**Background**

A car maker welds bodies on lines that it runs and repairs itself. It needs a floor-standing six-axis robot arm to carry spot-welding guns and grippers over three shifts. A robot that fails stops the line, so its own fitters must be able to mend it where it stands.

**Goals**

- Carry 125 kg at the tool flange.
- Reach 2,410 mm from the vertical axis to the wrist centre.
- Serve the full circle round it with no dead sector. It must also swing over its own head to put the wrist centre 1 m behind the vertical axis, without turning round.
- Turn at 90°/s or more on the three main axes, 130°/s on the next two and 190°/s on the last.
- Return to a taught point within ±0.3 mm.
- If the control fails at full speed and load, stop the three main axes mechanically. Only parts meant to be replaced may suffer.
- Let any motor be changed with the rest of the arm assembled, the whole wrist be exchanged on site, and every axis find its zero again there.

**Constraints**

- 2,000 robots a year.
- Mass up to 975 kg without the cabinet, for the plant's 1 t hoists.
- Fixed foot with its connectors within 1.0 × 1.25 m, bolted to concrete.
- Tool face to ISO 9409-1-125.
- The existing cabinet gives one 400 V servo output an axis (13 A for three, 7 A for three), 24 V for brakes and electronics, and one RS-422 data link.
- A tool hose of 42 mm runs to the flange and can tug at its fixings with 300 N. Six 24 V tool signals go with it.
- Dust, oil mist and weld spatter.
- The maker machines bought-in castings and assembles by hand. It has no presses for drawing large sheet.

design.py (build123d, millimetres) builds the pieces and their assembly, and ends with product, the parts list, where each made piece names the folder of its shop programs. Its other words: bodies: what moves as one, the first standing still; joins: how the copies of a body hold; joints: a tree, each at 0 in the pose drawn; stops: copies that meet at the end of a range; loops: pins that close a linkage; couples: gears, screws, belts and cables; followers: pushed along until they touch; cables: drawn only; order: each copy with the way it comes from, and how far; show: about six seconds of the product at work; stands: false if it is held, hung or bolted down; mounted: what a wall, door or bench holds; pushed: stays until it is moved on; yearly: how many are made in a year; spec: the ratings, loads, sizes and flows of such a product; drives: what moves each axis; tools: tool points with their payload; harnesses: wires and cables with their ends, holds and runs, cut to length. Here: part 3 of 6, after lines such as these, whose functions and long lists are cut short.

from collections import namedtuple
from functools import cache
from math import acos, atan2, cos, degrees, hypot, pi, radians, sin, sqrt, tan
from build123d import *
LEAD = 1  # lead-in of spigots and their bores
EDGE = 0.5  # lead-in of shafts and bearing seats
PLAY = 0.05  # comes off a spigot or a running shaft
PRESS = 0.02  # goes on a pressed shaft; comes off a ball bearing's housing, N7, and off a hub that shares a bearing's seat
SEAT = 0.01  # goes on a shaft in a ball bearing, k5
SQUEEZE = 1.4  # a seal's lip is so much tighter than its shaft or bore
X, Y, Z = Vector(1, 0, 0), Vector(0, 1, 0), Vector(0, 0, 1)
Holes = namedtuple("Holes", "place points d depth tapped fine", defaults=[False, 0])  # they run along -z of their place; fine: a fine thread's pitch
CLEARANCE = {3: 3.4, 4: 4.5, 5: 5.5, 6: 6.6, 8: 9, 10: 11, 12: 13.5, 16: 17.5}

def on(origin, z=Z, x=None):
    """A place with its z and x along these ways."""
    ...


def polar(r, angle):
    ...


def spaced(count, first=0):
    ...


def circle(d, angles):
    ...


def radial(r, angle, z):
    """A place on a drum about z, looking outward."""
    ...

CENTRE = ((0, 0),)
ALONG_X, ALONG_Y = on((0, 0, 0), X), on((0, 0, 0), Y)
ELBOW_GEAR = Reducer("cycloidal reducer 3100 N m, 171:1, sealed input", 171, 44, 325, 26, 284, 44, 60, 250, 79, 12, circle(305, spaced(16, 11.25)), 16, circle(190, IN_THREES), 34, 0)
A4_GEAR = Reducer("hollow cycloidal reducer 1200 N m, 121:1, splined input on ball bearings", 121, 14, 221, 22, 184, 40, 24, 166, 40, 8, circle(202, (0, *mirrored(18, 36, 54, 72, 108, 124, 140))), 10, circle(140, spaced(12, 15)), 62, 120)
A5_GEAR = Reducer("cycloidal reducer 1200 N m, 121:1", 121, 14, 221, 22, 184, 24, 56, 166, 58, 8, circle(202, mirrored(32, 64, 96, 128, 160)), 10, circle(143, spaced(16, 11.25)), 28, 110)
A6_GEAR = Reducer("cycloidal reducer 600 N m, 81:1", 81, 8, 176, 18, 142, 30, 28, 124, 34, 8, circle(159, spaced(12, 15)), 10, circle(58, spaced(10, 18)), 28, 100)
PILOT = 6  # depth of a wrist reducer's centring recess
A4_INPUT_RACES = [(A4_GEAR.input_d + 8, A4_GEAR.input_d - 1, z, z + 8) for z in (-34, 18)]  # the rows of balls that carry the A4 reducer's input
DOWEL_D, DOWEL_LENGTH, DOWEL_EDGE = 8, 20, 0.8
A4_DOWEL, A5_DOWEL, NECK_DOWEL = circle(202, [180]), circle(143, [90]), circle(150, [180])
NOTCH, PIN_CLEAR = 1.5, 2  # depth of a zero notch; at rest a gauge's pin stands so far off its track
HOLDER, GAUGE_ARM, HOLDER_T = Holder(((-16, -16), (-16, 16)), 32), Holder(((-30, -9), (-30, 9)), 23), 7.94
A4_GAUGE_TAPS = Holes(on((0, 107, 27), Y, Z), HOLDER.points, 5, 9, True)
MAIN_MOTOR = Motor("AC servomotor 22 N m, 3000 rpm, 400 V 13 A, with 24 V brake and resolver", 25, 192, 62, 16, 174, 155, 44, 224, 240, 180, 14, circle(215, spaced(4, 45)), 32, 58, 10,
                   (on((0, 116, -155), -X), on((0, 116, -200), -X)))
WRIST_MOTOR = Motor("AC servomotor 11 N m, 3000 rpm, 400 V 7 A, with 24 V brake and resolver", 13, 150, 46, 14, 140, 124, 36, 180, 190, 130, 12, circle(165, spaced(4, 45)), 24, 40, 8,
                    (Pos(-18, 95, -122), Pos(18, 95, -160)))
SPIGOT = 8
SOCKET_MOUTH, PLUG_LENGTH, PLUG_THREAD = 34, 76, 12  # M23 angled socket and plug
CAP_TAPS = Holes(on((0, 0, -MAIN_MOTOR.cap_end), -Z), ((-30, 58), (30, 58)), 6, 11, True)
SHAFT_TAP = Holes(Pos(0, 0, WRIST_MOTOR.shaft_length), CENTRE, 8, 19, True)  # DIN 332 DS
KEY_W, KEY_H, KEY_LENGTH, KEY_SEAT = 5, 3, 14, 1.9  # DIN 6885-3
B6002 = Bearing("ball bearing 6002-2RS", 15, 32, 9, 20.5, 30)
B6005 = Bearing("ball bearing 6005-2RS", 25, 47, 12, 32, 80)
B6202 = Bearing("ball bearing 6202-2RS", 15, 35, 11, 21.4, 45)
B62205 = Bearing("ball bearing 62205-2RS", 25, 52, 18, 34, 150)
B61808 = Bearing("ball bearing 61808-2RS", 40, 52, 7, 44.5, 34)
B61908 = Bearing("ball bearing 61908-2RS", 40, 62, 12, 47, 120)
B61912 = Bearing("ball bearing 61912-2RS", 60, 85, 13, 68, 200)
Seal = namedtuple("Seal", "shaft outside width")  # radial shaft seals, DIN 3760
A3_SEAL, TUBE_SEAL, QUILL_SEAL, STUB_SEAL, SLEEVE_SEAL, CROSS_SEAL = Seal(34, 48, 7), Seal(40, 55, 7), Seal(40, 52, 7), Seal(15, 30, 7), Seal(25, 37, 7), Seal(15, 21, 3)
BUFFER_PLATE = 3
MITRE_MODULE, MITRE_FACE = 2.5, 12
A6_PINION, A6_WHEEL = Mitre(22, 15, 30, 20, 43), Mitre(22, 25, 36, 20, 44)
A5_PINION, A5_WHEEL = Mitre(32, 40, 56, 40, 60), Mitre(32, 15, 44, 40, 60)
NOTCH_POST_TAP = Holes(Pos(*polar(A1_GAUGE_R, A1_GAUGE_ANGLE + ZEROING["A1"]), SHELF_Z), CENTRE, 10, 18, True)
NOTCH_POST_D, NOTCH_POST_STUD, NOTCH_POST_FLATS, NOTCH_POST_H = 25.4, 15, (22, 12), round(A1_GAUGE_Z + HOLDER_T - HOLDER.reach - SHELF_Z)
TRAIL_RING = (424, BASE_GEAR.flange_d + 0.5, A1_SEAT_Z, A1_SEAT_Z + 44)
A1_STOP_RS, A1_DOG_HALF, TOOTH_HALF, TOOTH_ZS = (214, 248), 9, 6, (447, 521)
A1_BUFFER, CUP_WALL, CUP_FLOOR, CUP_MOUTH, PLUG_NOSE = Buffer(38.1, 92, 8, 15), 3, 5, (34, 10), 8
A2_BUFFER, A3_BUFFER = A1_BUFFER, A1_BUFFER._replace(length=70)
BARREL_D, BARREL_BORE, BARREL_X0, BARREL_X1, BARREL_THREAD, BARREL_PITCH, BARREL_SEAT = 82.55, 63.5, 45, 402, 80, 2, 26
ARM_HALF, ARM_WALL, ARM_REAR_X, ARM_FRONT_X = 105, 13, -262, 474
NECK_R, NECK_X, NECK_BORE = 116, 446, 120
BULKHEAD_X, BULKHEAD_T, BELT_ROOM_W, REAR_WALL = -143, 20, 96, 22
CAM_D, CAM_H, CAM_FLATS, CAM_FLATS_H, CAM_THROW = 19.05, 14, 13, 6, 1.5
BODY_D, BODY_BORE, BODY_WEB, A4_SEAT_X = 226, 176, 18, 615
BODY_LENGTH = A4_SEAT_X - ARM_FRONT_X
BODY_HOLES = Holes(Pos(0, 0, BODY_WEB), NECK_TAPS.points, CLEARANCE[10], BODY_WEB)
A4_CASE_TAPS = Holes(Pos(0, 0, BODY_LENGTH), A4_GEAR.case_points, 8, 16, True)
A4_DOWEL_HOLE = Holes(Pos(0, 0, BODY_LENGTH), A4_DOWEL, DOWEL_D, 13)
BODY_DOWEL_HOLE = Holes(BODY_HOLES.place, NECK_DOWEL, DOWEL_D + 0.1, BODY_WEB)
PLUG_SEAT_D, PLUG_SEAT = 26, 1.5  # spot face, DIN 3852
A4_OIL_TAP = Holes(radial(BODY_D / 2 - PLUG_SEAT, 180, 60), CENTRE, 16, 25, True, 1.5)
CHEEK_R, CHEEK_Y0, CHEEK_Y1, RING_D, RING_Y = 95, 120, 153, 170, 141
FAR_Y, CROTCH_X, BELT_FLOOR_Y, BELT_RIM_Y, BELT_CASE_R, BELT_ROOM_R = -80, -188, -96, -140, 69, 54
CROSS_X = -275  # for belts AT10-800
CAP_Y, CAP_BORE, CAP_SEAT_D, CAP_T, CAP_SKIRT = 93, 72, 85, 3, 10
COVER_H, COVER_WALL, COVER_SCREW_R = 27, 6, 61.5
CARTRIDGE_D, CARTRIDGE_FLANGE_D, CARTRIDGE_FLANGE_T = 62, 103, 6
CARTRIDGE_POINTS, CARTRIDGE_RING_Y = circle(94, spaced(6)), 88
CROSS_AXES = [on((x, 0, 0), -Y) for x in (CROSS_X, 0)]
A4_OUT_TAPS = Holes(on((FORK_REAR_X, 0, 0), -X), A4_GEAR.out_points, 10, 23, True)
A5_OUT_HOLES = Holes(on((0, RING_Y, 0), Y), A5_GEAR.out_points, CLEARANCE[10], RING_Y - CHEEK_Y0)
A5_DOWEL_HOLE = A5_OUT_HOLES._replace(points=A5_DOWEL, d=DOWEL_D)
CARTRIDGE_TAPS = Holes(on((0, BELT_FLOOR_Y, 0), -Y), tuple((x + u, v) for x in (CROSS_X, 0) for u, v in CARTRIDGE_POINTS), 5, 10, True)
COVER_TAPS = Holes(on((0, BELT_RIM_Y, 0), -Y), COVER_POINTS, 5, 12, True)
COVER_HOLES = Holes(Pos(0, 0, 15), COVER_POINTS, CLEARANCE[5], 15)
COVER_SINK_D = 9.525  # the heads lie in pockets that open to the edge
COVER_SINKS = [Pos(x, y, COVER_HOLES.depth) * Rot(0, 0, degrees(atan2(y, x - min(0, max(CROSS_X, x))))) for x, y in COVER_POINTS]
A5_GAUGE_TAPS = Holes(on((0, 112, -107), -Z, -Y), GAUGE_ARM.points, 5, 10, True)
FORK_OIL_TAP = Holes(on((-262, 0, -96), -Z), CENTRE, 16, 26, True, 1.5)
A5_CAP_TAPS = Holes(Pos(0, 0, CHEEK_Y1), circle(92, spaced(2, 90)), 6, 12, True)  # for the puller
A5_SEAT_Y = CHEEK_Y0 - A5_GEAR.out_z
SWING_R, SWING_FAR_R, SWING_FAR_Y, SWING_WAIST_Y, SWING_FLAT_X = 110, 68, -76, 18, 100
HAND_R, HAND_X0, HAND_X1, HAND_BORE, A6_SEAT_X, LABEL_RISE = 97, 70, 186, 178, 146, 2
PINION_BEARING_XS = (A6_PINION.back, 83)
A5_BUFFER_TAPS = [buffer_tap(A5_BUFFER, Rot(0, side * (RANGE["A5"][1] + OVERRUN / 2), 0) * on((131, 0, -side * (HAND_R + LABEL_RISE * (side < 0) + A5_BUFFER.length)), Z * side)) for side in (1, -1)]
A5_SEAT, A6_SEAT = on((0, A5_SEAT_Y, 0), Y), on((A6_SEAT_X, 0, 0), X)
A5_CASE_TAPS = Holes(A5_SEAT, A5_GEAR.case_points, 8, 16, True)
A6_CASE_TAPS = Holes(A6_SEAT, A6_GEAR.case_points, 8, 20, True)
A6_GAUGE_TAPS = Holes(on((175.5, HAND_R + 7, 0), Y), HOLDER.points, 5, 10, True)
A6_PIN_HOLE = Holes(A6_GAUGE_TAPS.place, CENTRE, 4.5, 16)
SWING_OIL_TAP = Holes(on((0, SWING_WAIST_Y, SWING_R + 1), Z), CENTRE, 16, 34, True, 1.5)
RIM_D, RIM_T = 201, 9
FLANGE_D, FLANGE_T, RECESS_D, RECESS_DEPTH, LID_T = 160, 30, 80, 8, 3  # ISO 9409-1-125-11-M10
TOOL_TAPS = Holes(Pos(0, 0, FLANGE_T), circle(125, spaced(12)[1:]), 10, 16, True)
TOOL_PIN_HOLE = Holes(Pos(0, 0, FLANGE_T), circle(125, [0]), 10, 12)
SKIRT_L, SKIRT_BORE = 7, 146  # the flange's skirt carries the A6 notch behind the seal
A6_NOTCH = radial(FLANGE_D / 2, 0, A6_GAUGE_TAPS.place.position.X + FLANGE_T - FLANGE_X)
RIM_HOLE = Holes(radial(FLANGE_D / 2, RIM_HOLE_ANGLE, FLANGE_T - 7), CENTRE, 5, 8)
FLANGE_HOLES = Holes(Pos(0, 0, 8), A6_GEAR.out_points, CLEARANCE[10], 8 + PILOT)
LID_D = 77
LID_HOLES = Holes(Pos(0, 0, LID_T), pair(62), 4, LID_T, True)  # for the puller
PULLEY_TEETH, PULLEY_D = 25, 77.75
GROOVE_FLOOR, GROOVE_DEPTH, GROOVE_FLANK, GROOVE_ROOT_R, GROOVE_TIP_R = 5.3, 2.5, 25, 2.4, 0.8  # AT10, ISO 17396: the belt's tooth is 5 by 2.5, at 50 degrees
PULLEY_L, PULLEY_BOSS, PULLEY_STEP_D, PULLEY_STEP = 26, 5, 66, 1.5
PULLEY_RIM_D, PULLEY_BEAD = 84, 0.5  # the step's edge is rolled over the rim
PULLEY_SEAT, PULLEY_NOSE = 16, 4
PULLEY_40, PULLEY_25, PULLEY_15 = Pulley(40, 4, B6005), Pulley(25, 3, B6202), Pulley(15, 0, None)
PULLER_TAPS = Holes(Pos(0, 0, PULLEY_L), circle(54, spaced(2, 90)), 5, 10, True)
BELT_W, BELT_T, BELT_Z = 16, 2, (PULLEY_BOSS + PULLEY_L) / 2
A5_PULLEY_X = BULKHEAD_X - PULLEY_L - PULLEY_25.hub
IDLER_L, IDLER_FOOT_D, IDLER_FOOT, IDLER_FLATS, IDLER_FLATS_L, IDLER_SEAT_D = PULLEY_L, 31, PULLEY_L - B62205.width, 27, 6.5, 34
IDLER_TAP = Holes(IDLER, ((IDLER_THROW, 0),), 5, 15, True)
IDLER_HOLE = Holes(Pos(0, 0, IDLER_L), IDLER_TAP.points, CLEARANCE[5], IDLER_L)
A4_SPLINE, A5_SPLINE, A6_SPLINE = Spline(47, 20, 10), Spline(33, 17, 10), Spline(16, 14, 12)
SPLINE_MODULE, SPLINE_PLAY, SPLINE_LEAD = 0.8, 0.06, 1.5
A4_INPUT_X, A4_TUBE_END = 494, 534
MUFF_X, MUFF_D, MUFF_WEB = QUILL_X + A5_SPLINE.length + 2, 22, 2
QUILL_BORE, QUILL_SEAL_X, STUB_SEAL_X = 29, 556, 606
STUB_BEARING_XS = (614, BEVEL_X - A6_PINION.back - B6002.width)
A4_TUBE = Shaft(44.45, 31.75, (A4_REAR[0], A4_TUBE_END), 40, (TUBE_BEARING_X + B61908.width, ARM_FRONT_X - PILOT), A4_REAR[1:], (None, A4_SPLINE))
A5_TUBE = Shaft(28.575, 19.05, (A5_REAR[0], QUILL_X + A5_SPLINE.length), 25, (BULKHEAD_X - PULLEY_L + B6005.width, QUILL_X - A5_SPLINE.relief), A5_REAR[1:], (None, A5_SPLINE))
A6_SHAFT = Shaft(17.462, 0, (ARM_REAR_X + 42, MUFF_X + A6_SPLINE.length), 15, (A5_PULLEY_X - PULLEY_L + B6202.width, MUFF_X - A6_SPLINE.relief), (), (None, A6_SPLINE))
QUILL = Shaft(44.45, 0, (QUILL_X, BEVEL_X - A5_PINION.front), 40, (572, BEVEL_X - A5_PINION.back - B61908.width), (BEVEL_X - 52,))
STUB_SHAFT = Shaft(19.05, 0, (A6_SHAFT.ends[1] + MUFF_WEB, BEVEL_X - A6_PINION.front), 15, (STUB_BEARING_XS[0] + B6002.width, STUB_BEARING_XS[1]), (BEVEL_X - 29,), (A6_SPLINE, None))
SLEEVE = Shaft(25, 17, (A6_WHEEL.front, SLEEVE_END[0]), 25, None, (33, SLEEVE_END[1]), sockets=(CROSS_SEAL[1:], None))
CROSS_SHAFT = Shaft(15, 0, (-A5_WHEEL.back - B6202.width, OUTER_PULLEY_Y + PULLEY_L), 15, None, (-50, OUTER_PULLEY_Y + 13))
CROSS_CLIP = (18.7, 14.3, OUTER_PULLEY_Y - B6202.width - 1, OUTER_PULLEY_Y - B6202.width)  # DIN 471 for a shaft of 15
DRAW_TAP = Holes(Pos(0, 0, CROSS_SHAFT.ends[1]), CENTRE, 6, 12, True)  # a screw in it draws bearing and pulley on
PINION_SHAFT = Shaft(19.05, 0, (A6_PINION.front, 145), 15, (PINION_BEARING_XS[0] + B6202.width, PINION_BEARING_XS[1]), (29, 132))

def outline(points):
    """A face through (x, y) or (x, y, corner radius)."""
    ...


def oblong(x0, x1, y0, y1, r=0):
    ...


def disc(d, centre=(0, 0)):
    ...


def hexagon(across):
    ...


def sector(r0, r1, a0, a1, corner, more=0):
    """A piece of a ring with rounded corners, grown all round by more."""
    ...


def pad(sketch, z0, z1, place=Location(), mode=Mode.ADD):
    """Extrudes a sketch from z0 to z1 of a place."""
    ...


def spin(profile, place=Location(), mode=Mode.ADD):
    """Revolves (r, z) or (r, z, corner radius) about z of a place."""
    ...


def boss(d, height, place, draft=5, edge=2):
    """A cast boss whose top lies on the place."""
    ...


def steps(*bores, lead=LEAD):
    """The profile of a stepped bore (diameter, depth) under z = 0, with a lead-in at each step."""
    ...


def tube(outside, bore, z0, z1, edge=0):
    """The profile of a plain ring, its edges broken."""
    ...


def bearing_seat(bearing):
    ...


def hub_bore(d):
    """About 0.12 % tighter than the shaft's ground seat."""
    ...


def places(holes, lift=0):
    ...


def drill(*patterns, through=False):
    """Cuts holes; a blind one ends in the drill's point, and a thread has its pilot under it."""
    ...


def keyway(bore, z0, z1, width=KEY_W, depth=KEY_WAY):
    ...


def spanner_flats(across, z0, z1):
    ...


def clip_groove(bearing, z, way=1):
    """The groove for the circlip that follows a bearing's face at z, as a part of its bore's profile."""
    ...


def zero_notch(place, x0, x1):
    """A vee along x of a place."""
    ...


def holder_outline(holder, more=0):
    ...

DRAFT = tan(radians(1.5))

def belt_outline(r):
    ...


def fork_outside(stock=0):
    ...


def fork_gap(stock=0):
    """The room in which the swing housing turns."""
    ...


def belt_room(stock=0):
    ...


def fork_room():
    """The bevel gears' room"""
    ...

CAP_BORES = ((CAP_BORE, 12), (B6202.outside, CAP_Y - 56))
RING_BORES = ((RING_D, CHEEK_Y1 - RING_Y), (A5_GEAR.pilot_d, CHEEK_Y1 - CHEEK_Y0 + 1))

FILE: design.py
NECK_PLATE_BORE = (A4_GEAR.pilot_d, 10)
CARTRIDGE_BORE = (CARTRIDGE_D, -BELT_FLOOR_Y - 54)


def make_wrist_fork():
    with BuildPart() as fork:
        add(fork_outside())
        for room in (fork_gap(), belt_room(), fork_room()):
            add(room, mode=Mode.SUBTRACT)
        spin(steps(NECK_PLATE_BORE), A4_OUT_TAPS.place, Mode.SUBTRACT)
        spin(steps(*RING_BORES), on((0, CHEEK_Y1, 0), Y), Mode.SUBTRACT)
        pad(disc(CAP_SEAT_D, (CROSS_X, 0)), CAP_Y, CAP_Y + 14, ALONG_Y, Mode.SUBTRACT)
        spin(steps(*CAP_BORES), on((CROSS_X, CAP_Y, 0), Y), Mode.SUBTRACT)
        spin(clip_groove(B6202, A5_WHEEL.back + B6202.width), on((CROSS_X, 0, 0), Y), Mode.SUBTRACT)
        for place in CROSS_AXES:
            spin(steps(CARTRIDGE_BORE), place * Pos(0, 0, -BELT_FLOOR_Y), Mode.SUBTRACT)
        drill(A5_OUT_HOLES, A5_DOWEL_HOLE, FORK_OIL_TAP, through=True)
        drill(A4_OUT_TAPS, CARTRIDGE_TAPS, COVER_TAPS, IDLER_TAP, A5_GAUGE_TAPS, *A5_BUFFER_TAPS)
    return fork.part


def cover_casting(stock=0):
    r = BELT_CASE_R - 1
    with BuildPart() as cover:
        loft([Pos(0, 0, z) * belt_outline(r - z * DRAFT) for z in (-stock, COVER_H)])
        fillet(cover.edges().group_by(Axis.Z)[-1], 9)
        loft([Pos(0, 0, z) * belt_outline(BELT_ROOM_R - z / 25) for z in (-stock, COVER_H - COVER_WALL)], mode=Mode.SUBTRACT)
        fillet(cover.edges().filter_by_position(Axis.Z, COVER_H - COVER_WALL - 0.01, COVER_H - COVER_WALL + 0.01), 5)
    return cover.part


def make_belt_cover():
    r = COVER_SINK_D / 2
    with BuildPart() as cover:
        add(cover_casting())
        for place in COVER_SINKS:
            pad(oblong(-r, 4 * r, -r, r, r), 0, COVER_H, place, Mode.SUBTRACT)
        drill(COVER_HOLES, through=True)
    return cover.part


def swing_outside(stock=0):
    with BuildPart() as swing:
        spin([(0, 20), (HAND_R - 22, 20), (HAND_R - 1, HAND_X0 + 16, 30), (HAND_R, HAND_X1 - 10), (HAND_R, HAND_X1 + stock), (0, HAND_X1 + stock)], ALONG_X)
        pad(outline([(0, SWING_FAR_Y + 2), (122, SWING_FAR_Y + 2, 20), (156, -HAND_R - 4), (0, -HAND_R - 4)]), -120, 120, mode=Mode.SUBTRACT)  # clears the belt case
        pad(oblong(0, SWING_FLAT_X + 3, A5_SEAT_Y - 2, 120), -120, 120, mode=Mode.SUBTRACT)
        spin([(0, SWING_FAR_Y), (SWING_FAR_R, SWING_FAR_Y, 12), (SWING_R, 0, 60), (SWING_R, SWING_WAIST_Y), (SWING_R - 1 - stock * DRAFT, A5_SEAT_Y + stock), (0, A5_SEAT_Y + stock)], ALONG_Y)
        loft([A6_GAUGE_TAPS.place * Pos(0, 0, z) * oblong(-28 + z / 5, 10, -28 + z / 4, 28 - z / 4, 6) for z in (stock, -14)])
        loft([Pos(0, 0, HAND_R + z) * oblong(112 + z, HAND_X1 - 2, -26 + z, 26 - z, 6) for z in (LABEL_RISE, -6)])  # the flat for the axis's label
        boss(30, 14, SWING_OIL_TAP.place)
    return swing.part


A5_SEAT_BORE = (A5_GEAR.body_d, A5_GEAR.back + 1)
HAND_BORES = ((HAND_BORE, HAND_X1 - A6_SEAT_X), (A6_GEAR.body_d, HAND_X1 - A6_SEAT_X + A6_GEAR.back + 1))
PINION_FACE_X, PINION_BOSS_X = 98, 38
PINION_BORES = ((B6202.outside, PINION_FACE_X - PINION_BEARING_XS[0]), (B6202.outside - 4, PINION_FACE_X - PINION_BOSS_X + 1))
GREASE_WAY = Holes(on((PINION_FACE_X + 14, 8, 45), X), CENTRE, 24, 52)  # from the bevel gears to the A6 reducer
SUPPORT_SEAL = Seal(60, 80, 7)
SUPPORT_BORE = (bearing_seat(B61912), B61912.width + 2)
SUPPORT_SEAL_BORE = (SUPPORT_SEAL.outside, SUPPORT_BORE[1] + SUPPORT_SEAL.width + 1)


def swing_room():
    with BuildPart() as room:
        r = A5_GEAR.body_d / 2 - 4
        spin([(0, SWING_FAR_Y - 4), (37, SWING_FAR_Y - 4), (37, SWING_FAR_Y + 26), (60, SWING_FAR_Y + 26, 8), (r, 5, 30), (r, A5_SEAT_Y + 8), (0, A5_SEAT_Y + 8)], ALONG_Y)
        spin([(0, PINION_BOSS_X), (26, PINION_BOSS_X, 3), (30, 76, 3), (70, 76), (70, 110), (0, 110)], ALONG_X, Mode.SUBTRACT)
        r = A6_GEAR.body_d / 2 - 4
        spin([(0, PINION_FACE_X), (30, PINION_FACE_X), (r, PINION_FACE_X + 14, 5), (r, A6_SEAT_X + 4), (HAND_BORE / 2 - 4, A6_SEAT_X + 4), (HAND_BORE / 2 - 4, HAND_X1 + 8), (0, HAND_X1 + 8)], ALONG_X)
    return room.part


def make_swing_housing():
    with BuildPart() as swing:
        add(swing_outside())
        add(swing_room(), mode=Mode.SUBTRACT)
        spin(steps(A5_SEAT_BORE), A5_SEAT, Mode.SUBTRACT)
        spin(steps(*HAND_BORES), on((HAND_X1, 0, 0), X), Mode.SUBTRACT)
        spin(steps(*PINION_BORES, lead=0), on((PINION_FACE_X, 0, 0), X), Mode.SUBTRACT)
        spin(clip_groove(B6202, PINION_BEARING_XS[1] + B6202.width), ALONG_X, Mode.SUBTRACT)
        spin(steps(SUPPORT_BORE, SUPPORT_SEAL_BORE, lead=EDGE), on((0, SWING_FAR_Y, 0), -Y), Mode.SUBTRACT)
        drill(SWING_OIL_TAP, GREASE_WAY, A6_PIN_HOLE, through=True)
        drill(A5_CASE_TAPS, A6_CASE_TAPS, A6_GAUGE_TAPS)
    return swing.part


# ================================================================ bought motors and reducers
def notched(side, notch):
    h = side / 2
    corner = ((h, notch, 4), (notch, notch, 12), (notch, h, 4))
    return outline([(x * c - y * s, x * s + y * c, r) for c, s in ((1, 0), (0, 1), (-1, 0), (0, -1)) for x, y, r in corner])


def motor_flange(m, more=0):
    h = m.side / 2 + more
    return oblong(-h, h, -h, h, m.side / 7)


def motor_rooms(m):
    """Outside, bore and ends of stator, brake and resolver"""
    return ((m.side - 44, m.side / 2, 30 - m.length, -28), (m.cap_side - 56, m.shaft_d + 4, -m.length - 12, 20 - m.length), (52, m.shaft_d + 4, 10 - m.cap_end, -m.length - 18))


@cache
def make_motor_housing(m):
    with BuildPart() as housing:
        pad(motor_flange(m), -m.flange_t, 0)
        pad(notched(m.side - 2, m.notch), 14 - m.length, -m.flange_t)
        pad(notched(m.side, m.notch + 1), -m.length, 14 - m.length)
        pad(notched(m.cap_side, m.cap_notch), -m.cap_end, -m.length)
        pad(disc(m.cap_side - 4), 2 - m.cap_end, -m.length)
        spin([(0, -m.cap_end), (20, -m.cap_end), (20, -m.cap_end - 4), (16, -m.cap_end - 4), (16, -m.end, 3), (0, -m.end)])
        spin(tube(m.spigot_d - PLAY, 0, -1, SPIGOT, EDGE))
        drill(Holes(Location(), m.points, m.hole, m.flange_t), through=True)
        if m is MAIN_MOTOR:
            spin(o_ring_groove(m.spigot_d, SPIGOT / 2), mode=Mode.SUBTRACT)
            drill(CAP_TAPS)
            for head in (Rot(0, 0, turn) * Pos(m.side / 2 - 10, m.notch - 10, -m.length) for turn in spaced(4)):  # the end shield's sunk screws
                spin(tube(15, 13, -1, 4), head, Mode.SUBTRACT)
                pad(hexagon(6), -1, 4, head, Mode.SUBTRACT)
        for socket in m.sockets:
            spin([(0, m.cap_side / 2 - 4), (14, m.cap_side / 2 - 4), (14, socket.position.Y + 15, 6), (0, socket.position.Y + 15)], on((socket.position.X, 0, socket.position.Z), Y))
            spin([(0, 0), (12.5, 0), (12.5, SOCKET_MOUTH - PLUG_THREAD), (11.5, SOCKET_MOUTH - PLUG_THREAD), (11.5, SOCKET_MOUTH), (0, SOCKET_MOUTH)], socket)
        for outside, _, z0, z1 in motor_rooms(m):
            pad(disc(outside), z0, z1, mode=Mode.SUBTRACT)
        pad(disc(m.shaft_d + 3), 5 - m.cap_end, SPIGOT, mode=Mode.SUBTRACT)
    return housing.part


@cache
def make_ring(outside, bore, z0, z1, edge=0):
    with BuildPart() as ring:
        spin(tube(outside, bore, z0, z1, edge))
    return ring.part


@cache
def make_rotor(m):
    _, bore, z0, z1 = motor_rooms(m)[0]
    with BuildPart() as rotor:
        pad(disc(m.shaft_d + 3 - PLAY), 6 - m.cap_end, SPIGOT + 2)
        pad(disc(bore - 2), z0 + 0.2, z1 - 0.2)
        spin(tube(m.shaft_d + PRESS, 0, 0, m.shaft_length, LEAD))
        pad(oblong(0, m.shaft_d / 2 + 3, -m.key_w / 2, m.key_w / 2), SPIGOT + 6, m.shaft_length - 4)  # DIN 6885 key
        if m is WRIST_MOTOR:
            drill(SHAFT_TAP)
    return rotor.part


def o_ring_groove(d, z):
    return tube(d + 1, d - 4.8, z - 2, z + 2)


@cache
def make_o_ring(bore):
    with BuildPart() as ring:
        Torus(bore / 2 + 1.5, 1.5)
    return ring.part


def main_bearing(g):
    """Outside, bore, width and the two places of a reducer's angular-contact bearings."""
    h = (g.body_d - g.out_d) / 2
    return g.out_d + h, g.out_d - h, h, (8 - g.back, g.nose - 9 - h)


def lip_seal(g):
    return g.out_d + 10, g.out_d - SQUEEZE, g.nose - 7, g.nose


@cache
def make_reducer_case(g):
    outside, _, width, zs = main_bearing(g)
    with BuildPart() as case:
        spin(tube(g.body_d - PLAY, 0, -g.back, g.nose, LEAD))
        spin(tube(g.flange_d, 0, 0, g.flange_t, LEAD))
        if g is A5_GEAR:
            pad(oblong(SWING_FLAT_X, g.flange_d, -100, 100), -1, g.nose, mode=Mode.SUBTRACT)
        pad(disc(g.out_d + 1), -g.back + (0 if g is A4_GEAR else 4), g.nose, mode=Mode.SUBTRACT)
        pad(disc(g.input_d + 0.1), -g.back, 0, mode=Mode.SUBTRACT)
        for z in zs:
            pad(disc(outside), z, z + width, mode=Mode.SUBTRACT)
        spin(tube(*lip_seal(g)), mode=Mode.SUBTRACT)
        spin(o_ring_groove(g.body_d, -4), mode=Mode.SUBTRACT)
        drill(Holes(Pos(0, 0, g.flange_t), g.case_points, CLEARANCE[g.case_screw], g.flange_t), through=True)
        if g is A4_GEAR:
            drill(Holes(on((0, 0, 0), -Z, X), A4_DOWEL, DOWEL_D + PLAY, DOWEL_LENGTH / 2 + 1))  # blind, so that the pin is captive
            pad(disc(100), 0, 10, A4_GAUGE_TAPS.place, Mode.SUBTRACT)
            drill(A4_GAUGE_TAPS)
        if g is A5_GEAR:
            zero_notch(on((0, g.body_d / 2, 0), Y, Z), g.nose - 12, g.nose)
            plug = radial(g.flange_d / 2, -80, g.flange_t / 2)  # its own filling plug, sunk flush
            spin(tube(16, 14, -2, 1), plug, Mode.SUBTRACT)
            pad(hexagon(5), -4, 1, plug, Mode.SUBTRACT)
        if g is ELBOW_GEAR:
            spin(tube(A3_SEAL.outside + 12, A3_SEAL.outside, -g.back - A3_SEAL.width, -g.back))
    return case.part


def output_taps(g):
    return Holes(Pos(0, 0, g.out_z), g.out_points, g.out_screw, 2 * g.out_screw + (PILOT if g is A6_GEAR else 0), True)


@cache
def make_reducer_output(g):
    """The carrier with its cranks and discs, as one."""
    _, bore, width, zs = main_bearing(g)
    with BuildPart() as output:
        spin(tube(g.out_d - PLAY, g.input_d + 0.1, -g.back + (0 if g is A4_GEAR else 5), g.out_z, EDGE))
        for z in zs:
            spin(tube(g.body_d, bore - PLAY, z - PLAY, z + width + PLAY), mode=Mode.SUBTRACT)
        if g.pilot_d:
            spin(steps((g.pilot_d, PILOT), lead=EDGE), Pos(0, 0, g.out_z), Mode.SUBTRACT)
        if g is A4_GEAR:
            drill(Holes(Pos(0, 0, g.out_z), g.out_points, CLEARANCE[g.out_screw], g.out_z + g.back), through=True)
            zero_notch(on((0, g.out_d / 2, 0), Y, Z), g.nose + 1, g.out_z - 5)
            for d, inside, z0, z1 in A4_INPUT_RACES:
                spin(tube(d + 2 * PLAY, inside, z0 - PLAY, z1 + PLAY), mode=Mode.SUBTRACT)
        else:
            drill(output_taps(g))
        if g is A5_GEAR:
            drill(Holes(Pos(0, 0, g.out_z), A5_DOWEL, DOWEL_D + PLAY, DOWEL_LENGTH / 2 + 1))
    return output.part


def make_main_input(g, length):
    """A main reducer's input gear, in the frame of its motor; it is put on warm."""
    m = MAIN_MOTOR
    with BuildPart() as gear:
        spin(tube(50, 0, SPIGOT + 2, m.shaft_length + 6, LEAD))
        spin(tube(g.input_d, 0, m.shaft_length, length, LEAD))
        pad(disc(m.shaft_d), 0, m.shaft_length + 1, mode=Mode.SUBTRACT)
        keyway(m.shaft_d, 0, m.shaft_length, m.key_w, 3.3)
    return gear.part


def make_wrist_input(g, bore, z0, z1):
    """A wrist reducer's input gear, bored from z0 to z1 for its shaft; that of A5 ends in a journal."""
    with BuildPart() as gear:
        spin(tube(g.input_d, 0, z0, g.out_z - PILOT - 3, EDGE))
        if g is A5_GEAR:
            spin(tube(B6202.bore - SEAT, 0, z1, g.out_z - PILOT + B6202.width, LEAD))
        spin(steps((hub_bore(bore), z1 - z0), lead=EDGE), on((0, 0, z0), -Z), Mode.SUBTRACT)
        keyway(bore, z0, z1)
    return gear.part


INPUT_RING_X = A4_INPUT_X + 5


def make_a4_input():
    """The A4 reducer's hollow input gear: it slides over the A4 tube, and holds the quill's rear bearing and seal."""
    g, spline = A4_GEAR, A4_TUBE_END - A4_SPLINE.length
    end = A4_SEAT_X + g.out_z - PILOT - 3
    with BuildPart() as gear:
        spin(tube(g.input_d, 0, A4_INPUT_X, end, EDGE))
        for race in A4_INPUT_RACES:
            spin(tube(*race), Pos(0, 0, A4_SEAT_X))
        spin(steps((A4_TUBE.seat_d + PLAY, spline - A4_INPUT_X)), on((0, 0, A4_INPUT_X), -Z), Mode.SUBTRACT)
        pad(disc(A4_TUBE.seat_d + 4.8), INPUT_RING_X - 2, INPUT_RING_X + 2, mode=Mode.SUBTRACT)
        spin(steps((B61808.outside, end - QUILL_SEAL_X), (QUILL.seat_d + 4, end - A4_TUBE_END)), Pos(0, 0, end), Mode.SUBTRACT)
        pad(spline_section(A4_SPLINE, True), spline, A4_TUBE_END, mode=Mode.SUBTRACT)
    return gear.part


# ================================================================ wrist drive train
def half_tooth(r, pitch_r, thickness):
    """Half the angle, in radians, of a 20 degree involute tooth at radius r."""
    involute = lambda a: tan(a) - a
    return thickness / (2 * pitch_r) + involute(radians(20)) - involute(acos(min(1, pitch_r * cos(radians(20)) / r)))


def spline_radii(spline, hub=False):
    """Least and greatest radius of the teeth of a shaft, or of its hub."""
    return [SPLINE_MODULE * (spline.teeth / 2 + height + 0.25 * hub) for height in (-1.25, 1)]


def spline_flanks(spline, hub=False):
    """Three points on each flank, in their order round the axis."""
    (root, tip), thickness = spline_radii(spline, hub), SPLINE_MODULE * pi / 2 - SPLINE_PLAY * (not hub)
    flank = [(r, degrees(half_tooth(r, SPLINE_MODULE * spline.teeth / 2, thickness))) for r in (root, (root + tip) / 2, tip)]
    return [[polar(r, a + side * h) for r, h in flank[::-side]] for a in spaced(spline.teeth) for side in (-1, 1)]


def spline_section(spline, hub=False):
    flanks = spline_flanks(spline, hub)
    return Face(Wire([edge for a, b in zip(flanks, (*flanks[1:], flanks[0])) for edge in (Edge.make_three_point_arc(*a), Edge.make_line(a[-1], b[0]))]))


def shaft_seats(s):
    """From where to where each end is a seat; a spline's relief may run right up to the shoulder."""
    return [(end + inward * (spline.length + spline.relief if spline else 0), shoulder) for end, inward, spline, shoulder in zip(s.ends, (1, -1), s.splines, s.shoulders or s.ends[::-1])]


def shaft_profile(s, more=0):
    seat, outside, inside = (s.seat_d + SEAT) / 2 + more * bool(s.shoulders), [], []
    for z, inward, spline, socket, (start, shoulder) in zip(s.ends, (1, -1), s.splines, s.sockets, shaft_seats(s)):
        end, mouth = [], [(s.bore / 2, z)]
        if spline:
            (root, tip), back = spline_radii(spline), z + inward * spline.length
            end = [(tip - SPLINE_LEAD, z), (tip, z + inward * SPLINE_LEAD), (tip, back), (root - PLAY, back), (root - PLAY, start)]
        if start != shoulder:
            end += [((s.seat_d + SEAT) / 2 - EDGE, start), (seat, start + inward * EDGE), *[(seat, shoulder)] * bool(s.shoulders)]
        if socket:
            r, floor = socket[0] / 2, z + inward * socket[1]
            mouth = [(r + EDGE, z), (r, z + inward * EDGE), (r, floor), (s.bore / 2, floor)]
        outside += (end + [(s.d / 2, shoulder)] * bool(s.shoulders))[::inward]
        inside += mouth[::inward]
    return outside + inside[::-1]


def key_places(s):
    return [on((s.seat_d / 2 - KEY_SEAT, 0, z), X, Z) for z in s.keys]


@cache
def make_key():
    with BuildPart() as key:
        with BuildSketch():
            SlotOverall(KEY_LENGTH, KEY_W)
        extrude(amount=KEY_H)
    return key.part


@cache
def keyed_shaft(s):
    with BuildPart() as shaft:
        spin(shaft_profile(s))
        for place in key_places(s):
            add(place * make_key(), mode=Mode.SUBTRACT)
        for z, inward, spline in zip(s.ends, (1, -1), s.splines):
            if spline:
                pad(disc(s.d + 2) - spline_section(spline), *sorted((z - inward, z + inward * (spline.length + 1))), mode=Mode.SUBTRACT)
    return shaft.part


def make_a4_tube():
    return keyed_shaft(A4_TUBE)


def make_a5_tube():
    return keyed_shaft(A5_TUBE)


def make_a6_shaft():
    return keyed_shaft(A6_SHAFT)


def make_sleeve():
    return keyed_shaft(SLEEVE)


@cache
def make_cross_shaft():
    outside, groove, z0, z1 = CROSS_CLIP
    with BuildPart() as shaft:
        add(keyed_shaft(CROSS_SHAFT))
        spin(tube(outside, groove, z0 - 0.1, z1), mode=Mode.SUBTRACT)
        drill(DRAW_TAP)
    return shaft.part


def make_stub_shaft():
    return keyed_shaft(STUB_SHAFT)


def quill_bore():
    """From the rear: the spline's bore, room for the muff, the seal's seat, and the seat of the stub shaft's two bearings."""
    (z0, z1), a, room, seal, b = QUILL.ends, spline_radii(A5_SPLINE, True)[0] + PLAY, QUILL_BORE / 2, STUB_SEAL.outside / 2, B6002.outside / 2
    groove = [(max(r, b), z) for r, z in clip_groove(B6002, STUB_BEARING_XS[1] + B6002.width)]
    return [(a + 2, z0), (a, z0 + 2), (a, z0 + A5_SPLINE.length), (room, z0 + A5_SPLINE.length), (room, STUB_SEAL_X), (seal, STUB_SEAL_X),
            (seal, STUB_BEARING_XS[0]), (b, STUB_BEARING_XS[0]), *groove, (b, z1 - EDGE), (b + EDGE, z1)]


def make_quill():
    """The wrist's A5 input; the stub shaft, its A6 input, runs inside."""
    z0, z1 = QUILL.ends
    with BuildPart() as quill:
        add(keyed_shaft(QUILL))
        spin([(0, z0), *quill_bore(), (0, z1)], mode=Mode.SUBTRACT)
        pad(spline_section(A5_SPLINE, True), z0, z0 + A5_SPLINE.length + 1, mode=Mode.SUBTRACT)
    return quill.part

def make_muff():
    length = 2 * A6_SPLINE.length + MUFF_WEB
    root, tip = spline_radii(A6_SPLINE, True)
    with BuildPart() as muff:
        spin(tube(MUFF_D, 0, 0, length, EDGE))
        for z0, z1 in ((0, A6_SPLINE.length + EDGE), (length - A6_SPLINE.length, length)):
            pad(spline_section(A6_SPLINE, True), z0, z1, mode=Mode.SUBTRACT)
        spin([(0, 0), (tip + EDGE, 0), (root - EDGE, SPLINE_LEAD), (0, SPLINE_LEAD)], mode=Mode.SUBTRACT)
    return muff.part


def make_pinion_shaft():
    return keyed_shaft(PINION_SHAFT)


def groove_corners():
    """The four corners of the belt groove that lies on +x, each with its radius."""
    r, lean = PULLEY_D / 2, radians(GROOVE_FLANK)
    x, y = r - GROOVE_DEPTH, GROOVE_FLOOR / 2
    along = x * cos(lean) + y * sin(lean)
    flank = sqrt(along ** 2 + r * r - x * x - y * y) - along
    half = [(x, y, GROOVE_ROOT_R), (x + flank * cos(lean), y + flank * sin(lean), GROOVE_TIP_R)]
    return [(x, -y, r) for x, y, r in half[::-1]] + half


def pulley_teeth():
    return outline([(x * c - y * s, x * s + y * c, r) for c, s in circle(2, spaced(PULLEY_TEETH)) for x, y, r in groove_corners()])


def pulley_profile(p, rim=PULLEY_D):
    a, hub, step, z0, z1 = hub_bore(p.bore) / 2, p.bore / 2 + 3, PULLEY_STEP_D / 2, PULLEY_BOSS + PULLEY_STEP, PULLEY_L - PULLEY_STEP
    neck, front = [(hub + 1.5, 1.5), (hub + 1.5, PULLEY_BOSS)], [(a + EDGE, PULLEY_L), (a, PULLEY_L - EDGE)]
    if p.bearing:
        b, end, floor = bearing_seat(p.bearing) / 2, PULLEY_L + PULLEY_NOSE, PULLEY_L - p.bearing.width
        neck, nose = [(hub, PULLEY_BOSS)], p.bearing.outside / 2 + 4
        front = [(nose, PULLEY_L), (nose, end), (b + EDGE, end), (b, end - EDGE), *clip_groove(p.bearing, PULLEY_L)[::-1], (b, floor), (a, floor)]
    return [(hub, -p.hub), *neck, (step, PULLEY_BOSS), (step, z0), (rim / 2, z0), (rim / 2, z1), (step, z1), (step, PULLEY_L), *front, (a, EDGE - p.hub), (a + EDGE, -p.hub)]


@cache
def make_pulley(p, rolled=True):
    r = PULLEY_STEP_D / 2 - 1
    with BuildPart() as pulley:
        pad(pulley_teeth() - disc(PULLEY_STEP_D - 2), PULLEY_BOSS + PULLEY_STEP, PULLEY_L - PULLEY_STEP)
        spin(pulley_profile(p, PULLEY_STEP_D + 1))
        for face in (on((0, 0, PULLEY_BOSS), -Z), Pos(0, 0, PULLEY_L)) * rolled:  # the bead, and the groove that the roller leaves
            spin(tube(PULLEY_STEP_D + 2 * PULLEY_BEAD, PULLEY_STEP_D - 1, -PULLEY_BEAD, 0), face)
            spin([(r - PULLEY_BEAD, 0), (r, -PULLEY_BEAD), (r + PULLEY_BEAD, 0)], face, Mode.SUBTRACT)
        keyway(p.bore, -p.hub, PULLEY_L)
        if p is not PULLEY_40:
            drill(PULLER_TAPS)
    return pulley.part


MOTOR_BELT_ZS = [x - BELT_Z - ARM_REAR_X for x in (BULKHEAD_X, A5_PULLEY_X)]  # from the motor's flange; the A4 belt bends its shaft with 45 MPa
MOTOR_PULLEY_W, MOTOR_PULLEY_START, MOTOR_PULLEY_WEB, MOTOR_PULLEY_HOLLOW, MOTOR_PULLEY_LEAD = 21, SPIGOT + 2, (44, 52), 32, 2
MOTOR_KEY_WAY = 3.3


def motor_pulley_profile(belt_z):
    z0, (floor, seat), a, hollow, hole = MOTOR_PULLEY_START, MOTOR_PULLEY_WEB, WRIST_MOTOR.shaft_d / 2, MOTOR_PULLEY_HOLLOW / 2, CLEARANCE[8] / 2
    r, t0, z1 = PULLEY_D / 2, belt_z - MOTOR_PULLEY_W / 2, belt_z + MOTOR_PULLEY_W / 2
    return [(20, z0), (21, z0 + LEAD), (21, t0), (r, t0), (r, z1 - MOTOR_PULLEY_LEAD), (r - MOTOR_PULLEY_LEAD, z1),
            (hollow, z1), (hollow, seat), (hole, seat), (hole, floor), (a, floor), (a, z0 + EDGE), (a + EDGE, z0)]


def make_motor_pulley(belt_z):
    """A screw draws it onto the motor's shaft; its chamfer leads it into the belt."""
    with BuildPart() as pulley:
        spin(motor_pulley_profile(belt_z))
        pad(disc(PULLEY_RIM_D) - pulley_teeth(), belt_z - MOTOR_PULLEY_W, belt_z + MOTOR_PULLEY_W, mode=Mode.SUBTRACT)
        keyway(WRIST_MOTOR.shaft_d, 0, WRIST_MOTOR.shaft_length - 2, WRIST_MOTOR.key_w, MOTOR_KEY_WAY)
    return pulley.part


CAM_HOLE = Holes(Pos(0, 0, CAM_H), ((0, CAM_THROW),), CLEARANCE[6], CAM_H)


@cache
def make_tension_cam():
    with BuildPart() as cam:
        pad(disc(CAM_D), 0, CAM_H - CAM_FLATS_H)
        pad(hexagon(CAM_FLATS), -CAM_FLATS_H, 0, places(CAM_HOLE)[0])
        drill(CAM_HOLE, through=True)
    return cam.part


def wrapped(wheels, more=0):
    """The outline round wheels (x, y, radius) that follow each other anticlockwise."""
    following = (*wheels[1:], wheels[0])
    leaving = [degrees(atan2(v - y, u - x) - acos((r - s) / hypot(u - x, v - y))) for (x, y, r), (u, v, s) in zip(wheels, following)]
    rim = lambda wheel, angle: Vector(wheel[:2]) + Vector(polar(wheel[2] + more, angle))
    edges = []
    for a, b, start, end in zip(wheels, following, (leaving[-1], *leaving), leaving):
        edges += [Edge.make_three_point_arc(rim(a, start), rim(a, start + (end - start) % 360 / 2), rim(a, end)), Edge.make_line(rim(a, end), rim(b, end))]
    return Face(Wire(edges))


@cache
def make_belt(centres, *idler):
    wheels = ((0, 0, PULLEY_D / 2), (centres, 0, PULLEY_D / 2), *idler)
    with BuildPart() as belt:  # its teeth are left off
        pad(wrapped(wheels, BELT_T), -BELT_W / 2, BELT_W / 2)
        pad(wrapped(wheels), -BELT_W / 2, BELT_W / 2, mode=Mode.SUBTRACT)
    return belt.part


def eccentric_profile(more=0):
    r, journal = IDLER_FOOT_D / 2, (B62205.bore + SEAT) / 2 + more
    return [(0, 0), (r - EDGE, 0), (r, EDGE), (r, IDLER_FOOT), (journal, IDLER_FOOT), (journal, IDLER_L - EDGE), (journal - EDGE, IDLER_L), (0, IDLER_L)]


@cache
def make_idler_eccentric():
    with BuildPart() as eccentric:
        spin(eccentric_profile())
        spanner_flats(IDLER_FLATS, 0, IDLER_FLATS_L)
        drill(IDLER_HOLE, through=True)
    return eccentric.part


@cache
def make_mitre_gear(g):
    """Apex at the origin; a pinion has a tooth over its keyway, a wheel a gap."""
    m = MITRE_MODULE
    cone = m * g.teeth / sqrt(2)
    toe = 1 - MITRE_FACE / cone
    at_height = lambda h, f=1: (f * (cone + h) / sqrt(2), f * (cone - h) / sqrt(2))
    flank = [(h, (cone + h) * half_tooth(cone + h, cone, pi * m / 2 - 0.2)) for h in (-0.88 * m, 0, m)]
    sections = []
    for f in (1, toe):
        left, right = ([(f * h, side * f * w) for h, w in flank] for side in (1, -1))
        foot = [(-1.6 * m * f, p[0][1]) for p in (right, left)]
        rim = Wire([Edge.make_three_point_arc(*left), Edge.make_line(left[-1], right[-1]), Edge.make_three_point_arc(*right[::-1]), *Wire.make_polygon([right[0], *foot, left[0]], close=False).edges()])
        sections.append(on(Vector(1, 0, 1) * (f * cone / sqrt(2)), (1, 0, 1), (1, 0, -1)) * rim)
    tooth = Solid.make_loft(sections, ruled=True)
    with BuildPart() as gear:
        a, heel, nose = hub_bore(g.bore) / 2, at_height(-2.8 * m, 1.005), at_height(-1.25 * m, toe - 0.005)
        spin([(a, g.front), (nose[0] - (1 if g.front < nose[1] else 4), g.front), nose, at_height(-1.25 * m, 1.005), heel, (g.hub_d / 2, heel[1]), (g.hub_d / 2, g.back - 3),
              (a + 2.5, g.back - 3), (a + 2.5, g.back), (a + EDGE, g.back), (a, g.back - EDGE)])
        with PolarLocations(0, g.teeth, 180 / g.teeth * (g in (A5_WHEEL, A6_WHEEL))):
            add(tooth)
        keyway(g.bore, g.front - 1, g.back)
    return gear.part


COUPLING_END = A5_PULLEY_X - PULLEY_L - PULLEY_NOSE - 1 - ARM_REAR_X


def make_coupling():
    m = WRIST_MOTOR
    with BuildPart() as coupling:
        spin([(m.shaft_d / 2, 14), (22, 14), (22, 38), (19, 38), (19, 44), (22, 44), (22, COUPLING_END), (7.5, COUPLING_END), (7.5, m.shaft_length + 1), (m.shaft_d / 2, m.shaft_length + 1)])
        keyway(m.shaft_d, 0, m.shaft_length, m.key_w, MOTOR_KEY_WAY)
    return coupling.part


SLEEVE_SEAL_Y = CARTRIDGE_FLANGE_T - BELT_FLOOR_Y - B6005.width - 1 - SLEEVE_SEAL.width


def cartridge_profile():
    """The A5 reducer's bearings locate the hand; its support bearing floats on the nose, g6."""
    z0, seat, r, b, w = A6_WHEEL.back, -BELT_FLOOR_Y, (CARTRIDGE_D - PLAY) / 2, bearing_seat(B6005) / 2, B6005.width
    z1, nose, seal = seat + CARTRIDGE_FLANGE_T, (B61912.bore - 2 * SEAT) / 2, SLEEVE_SEAL.outside / 2
    return [(nose - LEAD, z0), (nose, z0 + LEAD), (nose, -SWING_FAR_Y), (r, LEAD - SWING_FAR_Y), (r, seat), (CARTRIDGE_FLANGE_D / 2, seat), (CARTRIDGE_FLANGE_D / 2, z1),
            (b + EDGE, z1), (b, z1 - EDGE), (b, z1 - w), (seal + EDGE, z1 - w), (seal, z1 - w - LEAD), (seal, SLEEVE_SEAL_Y), (seal - 1.5, SLEEVE_SEAL_Y),
            (seal - 1.5, z0 + w), (b, z0 + w), (b, z0 + EDGE), (b + EDGE, z0)]


CARTRIDGE_HOLES = Holes(Pos(0, 0, CARTRIDGE_FLANGE_T - BELT_FLOOR_Y), CARTRIDGE_POINTS, CLEARANCE[5], CARTRIDGE_FLANGE_T)


@cache
def make_cartridge():
    with BuildPart() as cartridge:
        spin(cartridge_profile())
        spin(o_ring_groove(CARTRIDGE_D, CARTRIDGE_RING_Y), mode=Mode.SUBTRACT)
        drill(CARTRIDGE_HOLES, through=True)
    return cartridge.part


NECK_PLATE_T, NECK_PLATE_NOSE = PILOT + NECK_PLATE_BORE[1], 5


def neck_plate_profile():
    t, end, b = NECK_PLATE_T, NECK_PLATE_T + NECK_PLATE_NOSE, bearing_seat(B61908) / 2
    return [*tube(A4_GEAR.pilot_d - PLAY, 0, 0, t, LEAD)[:4], (38, t), (38, end), (b + EDGE, end), (b, end - EDGE), *clip_groove(B61908, t)[::-1],
            (b, t - B61908.width), (28, t - B61908.width), (28, 0)]


def make_neck_plate():
    with BuildPart() as plate:
        spin(neck_plate_profile())
    return plate.part


# ================================================================ turned pieces of the wrist's outside
TUBE_FLOAT = 1  # the A4 tube is located at its pulley; its front bearing slides in the wrist body, H7, and has this much end room
TUBE_SEAT_Z = B61908.width - PILOT + TUBE_FLOAT
TUBE_SEAL_Z = TUBE_SEAT_Z + LEAD


def wrist_body_profile():
    spigot, r, front, seat, b = (NECK_BORE - PLAY) / 2, BODY_D / 2, A4_GEAR.flange_d / 2, A4_GEAR.body_d / 2, B61908.outside / 2
    floor, shoulder = BODY_LENGTH - A4_GEAR.back - 2, TUBE_SEAT_Z
    seal, seal_floor = TUBE_SEAL.outside / 2, TUBE_SEAL_Z + TUBE_SEAL.width
    return [(spigot - LEAD, -PILOT), (spigot, LEAD - PILOT), (spigot, 0), (r - LEAD, 0), (r, LEAD), (r, 100), (front, 106), (front, BODY_LENGTH - EDGE), (front - EDGE, BODY_LENGTH),
            (seat + LEAD, BODY_LENGTH), (seat, BODY_LENGTH - LEAD), (seat, floor), (BODY_BORE / 2, floor), (BODY_BORE / 2, BODY_WEB), (seal - 2, BODY_WEB),
            (seal - 2, seal_floor), (seal, seal_floor), (seal, shoulder + LEAD), (seal + EDGE, shoulder), (b, shoulder), (b, EDGE - PILOT), (b + EDGE, -PILOT)]


def make_wrist_body():
    with BuildPart() as body:
        spin(wrist_body_profile())
        pad(disc(PLUG_SEAT_D), 0, PLUG_SEAT + 1, A4_OIL_TAP.place, Mode.SUBTRACT)
        drill(BODY_HOLES, BODY_DOWEL_HOLE, A4_OIL_TAP, through=True)
        drill(A4_CASE_TAPS, A4_DOWEL_HOLE)
    return body.part


def bearing_cap_profile():
    r, rim, inside = CAP_BORE / 2 + 2 * PRESS, CAP_SEAT_D / 2 - 1, CAP_BORE / 2 - CAP_T
    return [(inside, -CAP_SKIRT), (r - EDGE, -CAP_SKIRT), (r, LEAD - CAP_SKIRT), (r, 0), (rim, 0), (rim, CAP_T - LEAD), (rim - LEAD, CAP_T), (0, CAP_T), (0, 0), (inside, 0)]


def make_bearing_cap():
    """Shuts the grease room of the neck's bevel gears."""
    with BuildPart() as cap:
        spin(bearing_cap_profile())
    return cap.part


def a5_cap_profile():
    spigot, r, z0 = (A5_GEAR.pilot_d - PLAY) / 2, A5_GEAR.pilot_d / 2 + 2.5 * PRESS, CHEEK_Y0 - PILOT
    b, floor = bearing_seat(B6202) / 2, z0 + B6202.width
    return [(0, floor + 2), (15, floor + 2), (15, floor), (b, floor), (b, z0 + EDGE), (b + EDGE, z0),
            (spigot - LEAD, z0), (spigot, z0 + LEAD), (spigot, CHEEK_Y0 + 1), (r, CHEEK_Y0 + 2), (r, CHEEK_Y1 - LEAD), (r - LEAD, CHEEK_Y1), (0, CHEEK_Y1)]


def make_a5_cap():
    """Centres the A5 reducer in the fork's cheek, and holds the bearing of its input gear."""
    with BuildPart() as cap:
        spin(a5_cap_profile())
        drill(A5_CAP_TAPS)
    return cap.part


RIM_SEAL = (172, FLANGE_D - SQUEEZE, -6, 1)


def rim_profile():
    spigot, r, seal, bore = HAND_BORE / 2 + 2 * PRESS, RIM_D / 2, RIM_SEAL[0] / 2, FLANGE_D / 2 + 0.5
    return [(spigot - EDGE, -8), (spigot, EDGE - 8), (spigot, 0), (r, 0), (r, RIM_T - 5), (bore + 5, RIM_T), (bore, RIM_T), (bore, RIM_SEAL[3]), (seal, RIM_SEAL[3]), (seal, EDGE - 8), (seal + EDGE, -8)]


def make_seal_rim():
    with BuildPart() as rim:
        spin(rim_profile())
    return rim.part


LID_Z = FLANGE_T - RECESS_DEPTH - LID_T
FACE_GROOVE_D, FACE_GROOVE = 102, 0.6


def flange_profile():
    spigot, r, a, floor, heads = (A6_GEAR.pilot_d - PLAY) / 2, FLANGE_D / 2, RECESS_D / 2, FLANGE_T - RECESS_DEPTH, FLANGE_HOLES.place.position.Z
    return [(0, -PILOT), (spigot - LEAD, -PILOT), (spigot, LEAD - PILOT), (spigot, 0), (SKIRT_BORE / 2, 0), (SKIRT_BORE / 2, -SKIRT_L), (r - EDGE, -SKIRT_L), (r, EDGE - SKIRT_L),
            (r, FLANGE_T - LEAD), (r - LEAD, FLANGE_T), (a + LEAD, FLANGE_T), (a, FLANGE_T - LEAD),
            (a, floor), (LID_D / 2, floor), (LID_D / 2, LID_Z), (LID_D / 2 - 1, LID_Z), (LID_D / 2 - 1, heads), (0, heads)]


def make_tool_flange():
    r = FACE_GROOVE_D / 2
    with BuildPart() as flange:
        spin(flange_profile())
        spin([(r - FACE_GROOVE, FLANGE_T), (r, FLANGE_T - FACE_GROOVE), (r + FACE_GROOVE, FLANGE_T)], mode=Mode.SUBTRACT)
        drill(FLANGE_HOLES, through=True)
        drill(TOOL_TAPS, TOOL_PIN_HOLE, RIM_HOLE)
        spin([(0, -NOTCH), (NOTCH + 1, 1), (0, 1)], A6_NOTCH, Mode.SUBTRACT)
    return flange.part


LID_PROFILE = tube(LID_D + 2 * PRESS, 0, 0, LID_T, EDGE)


def make_flange_lid():
    with BuildPart() as lid:
        spin(LID_PROFILE)
        drill(LID_HOLES, through=True)
    return lid.part


# ================================================================ stops and zero gauges
TRAIL_STOCK = 3


def trailing_ring_casting():
    (outside, bore, z0, z1), stock = TRAIL_RING, TRAIL_STOCK
    parting = z0 - stock
    with BuildPart() as ring:
        spin([(bore / 2 - 1.5 * stock, parting), (outside / 2 + stock * DRAFT, parting), (outside / 2 - (z1 + stock - z0) * DRAFT, z1 + stock),
              (bore / 2 + 3 + stock, z1 + stock), (bore / 2 - stock, z1 - 3 - stock)])
        tooth = lambda r0, z: Pos(0, 0, z) * sector(r0, A1_STOP_RS[1], 180 - TOOTH_HALF, 180 + TOOTH_HALF, 4, -abs(z - parting) * DRAFT)
        loft([tooth(bore / 2 + 4, z) for z in (parting, TOOTH_ZS[1])])
        loft([tooth(A1_STOP_RS[0], z) for z in (parting, TOOTH_ZS[0])])
    return ring.part


def make_trailing_ring():
    _, bore, z0, z1 = TRAIL_RING
    with BuildPart() as ring:  # it runs greased on the A1 reducer's flange, between the base and the column
        add(trailing_ring_casting())
        pad(disc(2 * A1_STOP_RS[0] - LEAD), z0 - TRAIL_STOCK, z0, mode=Mode.SUBTRACT)
        split(bisect_by=Plane.XY.offset(z1), keep=Keep.BOTTOM)
        spin(steps((bore, z1 - z0)), on((0, 0, z0), -Z), Mode.SUBTRACT)
    return ring.part


CUP_L, SHORT_CUP_L = (b.length - PLUG_NOSE for b in (A1_BUFFER, A3_BUFFER))


def crush_cup_profile(length=CUP_L):
    """Its mouth is thinner, and starts the first fold."""
    r, hole, (mouth, depth) = A1_BUFFER.d / 2, CLEARANCE[A1_BUFFER.thread] / 2, CUP_MOUTH
    return [(hole, 0), (r, 0), (r, length), (mouth / 2 + EDGE, length), (mouth / 2, length - EDGE), (mouth / 2, length - depth), (r - CUP_WALL, length - depth - 4), (r - CUP_WALL, CUP_FLOOR), (hole, CUP_FLOOR)]


@cache
def make_crush_cup(length=CUP_L):
    with BuildPart() as cup:
        spin(crush_cup_profile(length))
    return cup.part


@cache
def make_buffer_plug():
    r, shank = A1_BUFFER.d / 2, CUP_MOUTH[0] / 2 + 0.2
    with BuildPart() as plug:
        spin([(0, 1 - CUP_MOUTH[1]), (shank, 1 - CUP_MOUTH[1], 1), (shank, 0), (r, 0), (r, PLUG_NOSE - 3, 2), (0, PLUG_NOSE)])
    return plug.part


@cache
def make_buffer(b):
    with BuildPart() as buffer:
        spin([(0, BUFFER_PLATE), (b.d / 2, BUFFER_PLATE), (b.d / 2, b.length, b.d / 8), (0, b.length)])
    return buffer.part


@cache
def make_buffer_plate(b):
    with BuildPart() as plate:
        spin(tube(b.thread, 0, -b.stud, 1, EDGE))
        pad(disc(b.d), 0, BUFFER_PLATE)
    return plate.part


def holder_holes(holder):
    """The gauge's thread, and the screws' holes, in whose play it is aligned once."""
    top = Pos(0, 0, HOLDER_T)
    return Holes(top, CENTRE, 10, HOLDER_T, True), Holes(top, holder.points, CLEARANCE[5], HOLDER_T)


@cache
def make_gauge_holder(holder):
    with BuildPart() as plate:
        pad(holder_outline(holder), 0, HOLDER_T)
        drill(*holder_holes(holder), through=True)
    return plate.part


def notch_post_profile():
    t, r, top = NOTCH_POST_TAP.d / 2, NOTCH_POST_D / 2, NOTCH_POST_H
    return [(0, -NOTCH_POST_STUD), (t - 1.1, -NOTCH_POST_STUD), (t, 1.1 - NOTCH_POST_STUD), (t, -3), (t - 1.1, -3), (t - 1.1, 0), (r, 0),
            (r, top - LEAD), (r - LEAD, top), (NOTCH, top), (0, top - NOTCH)]


def make_notch_post():
    """Carries the A1 notch up to the gauge in the column's rim"""
    across, height = NOTCH_POST_FLATS
    with BuildPart() as post:
        spin(notch_post_profile())
        spanner_flats(across, NOTCH_POST_H - height, NOTCH_POST_H)
    return post.part


SEAL_T = 1  # the copper ring between barrel and head
LOCK_RING = (105, BARREL_THREAD, BARREL_X0 + BARREL_SEAT, BARREL_X0 + BARREL_SEAT + 15)  # KM 16: the eye, on the dry end, is turned square to the head and locked
BARREL_THREADS = (44, 20)
ROD_RING_D, ROD_RING_T = 36, 2  # the copper ring between rod and piston lies half in the piston
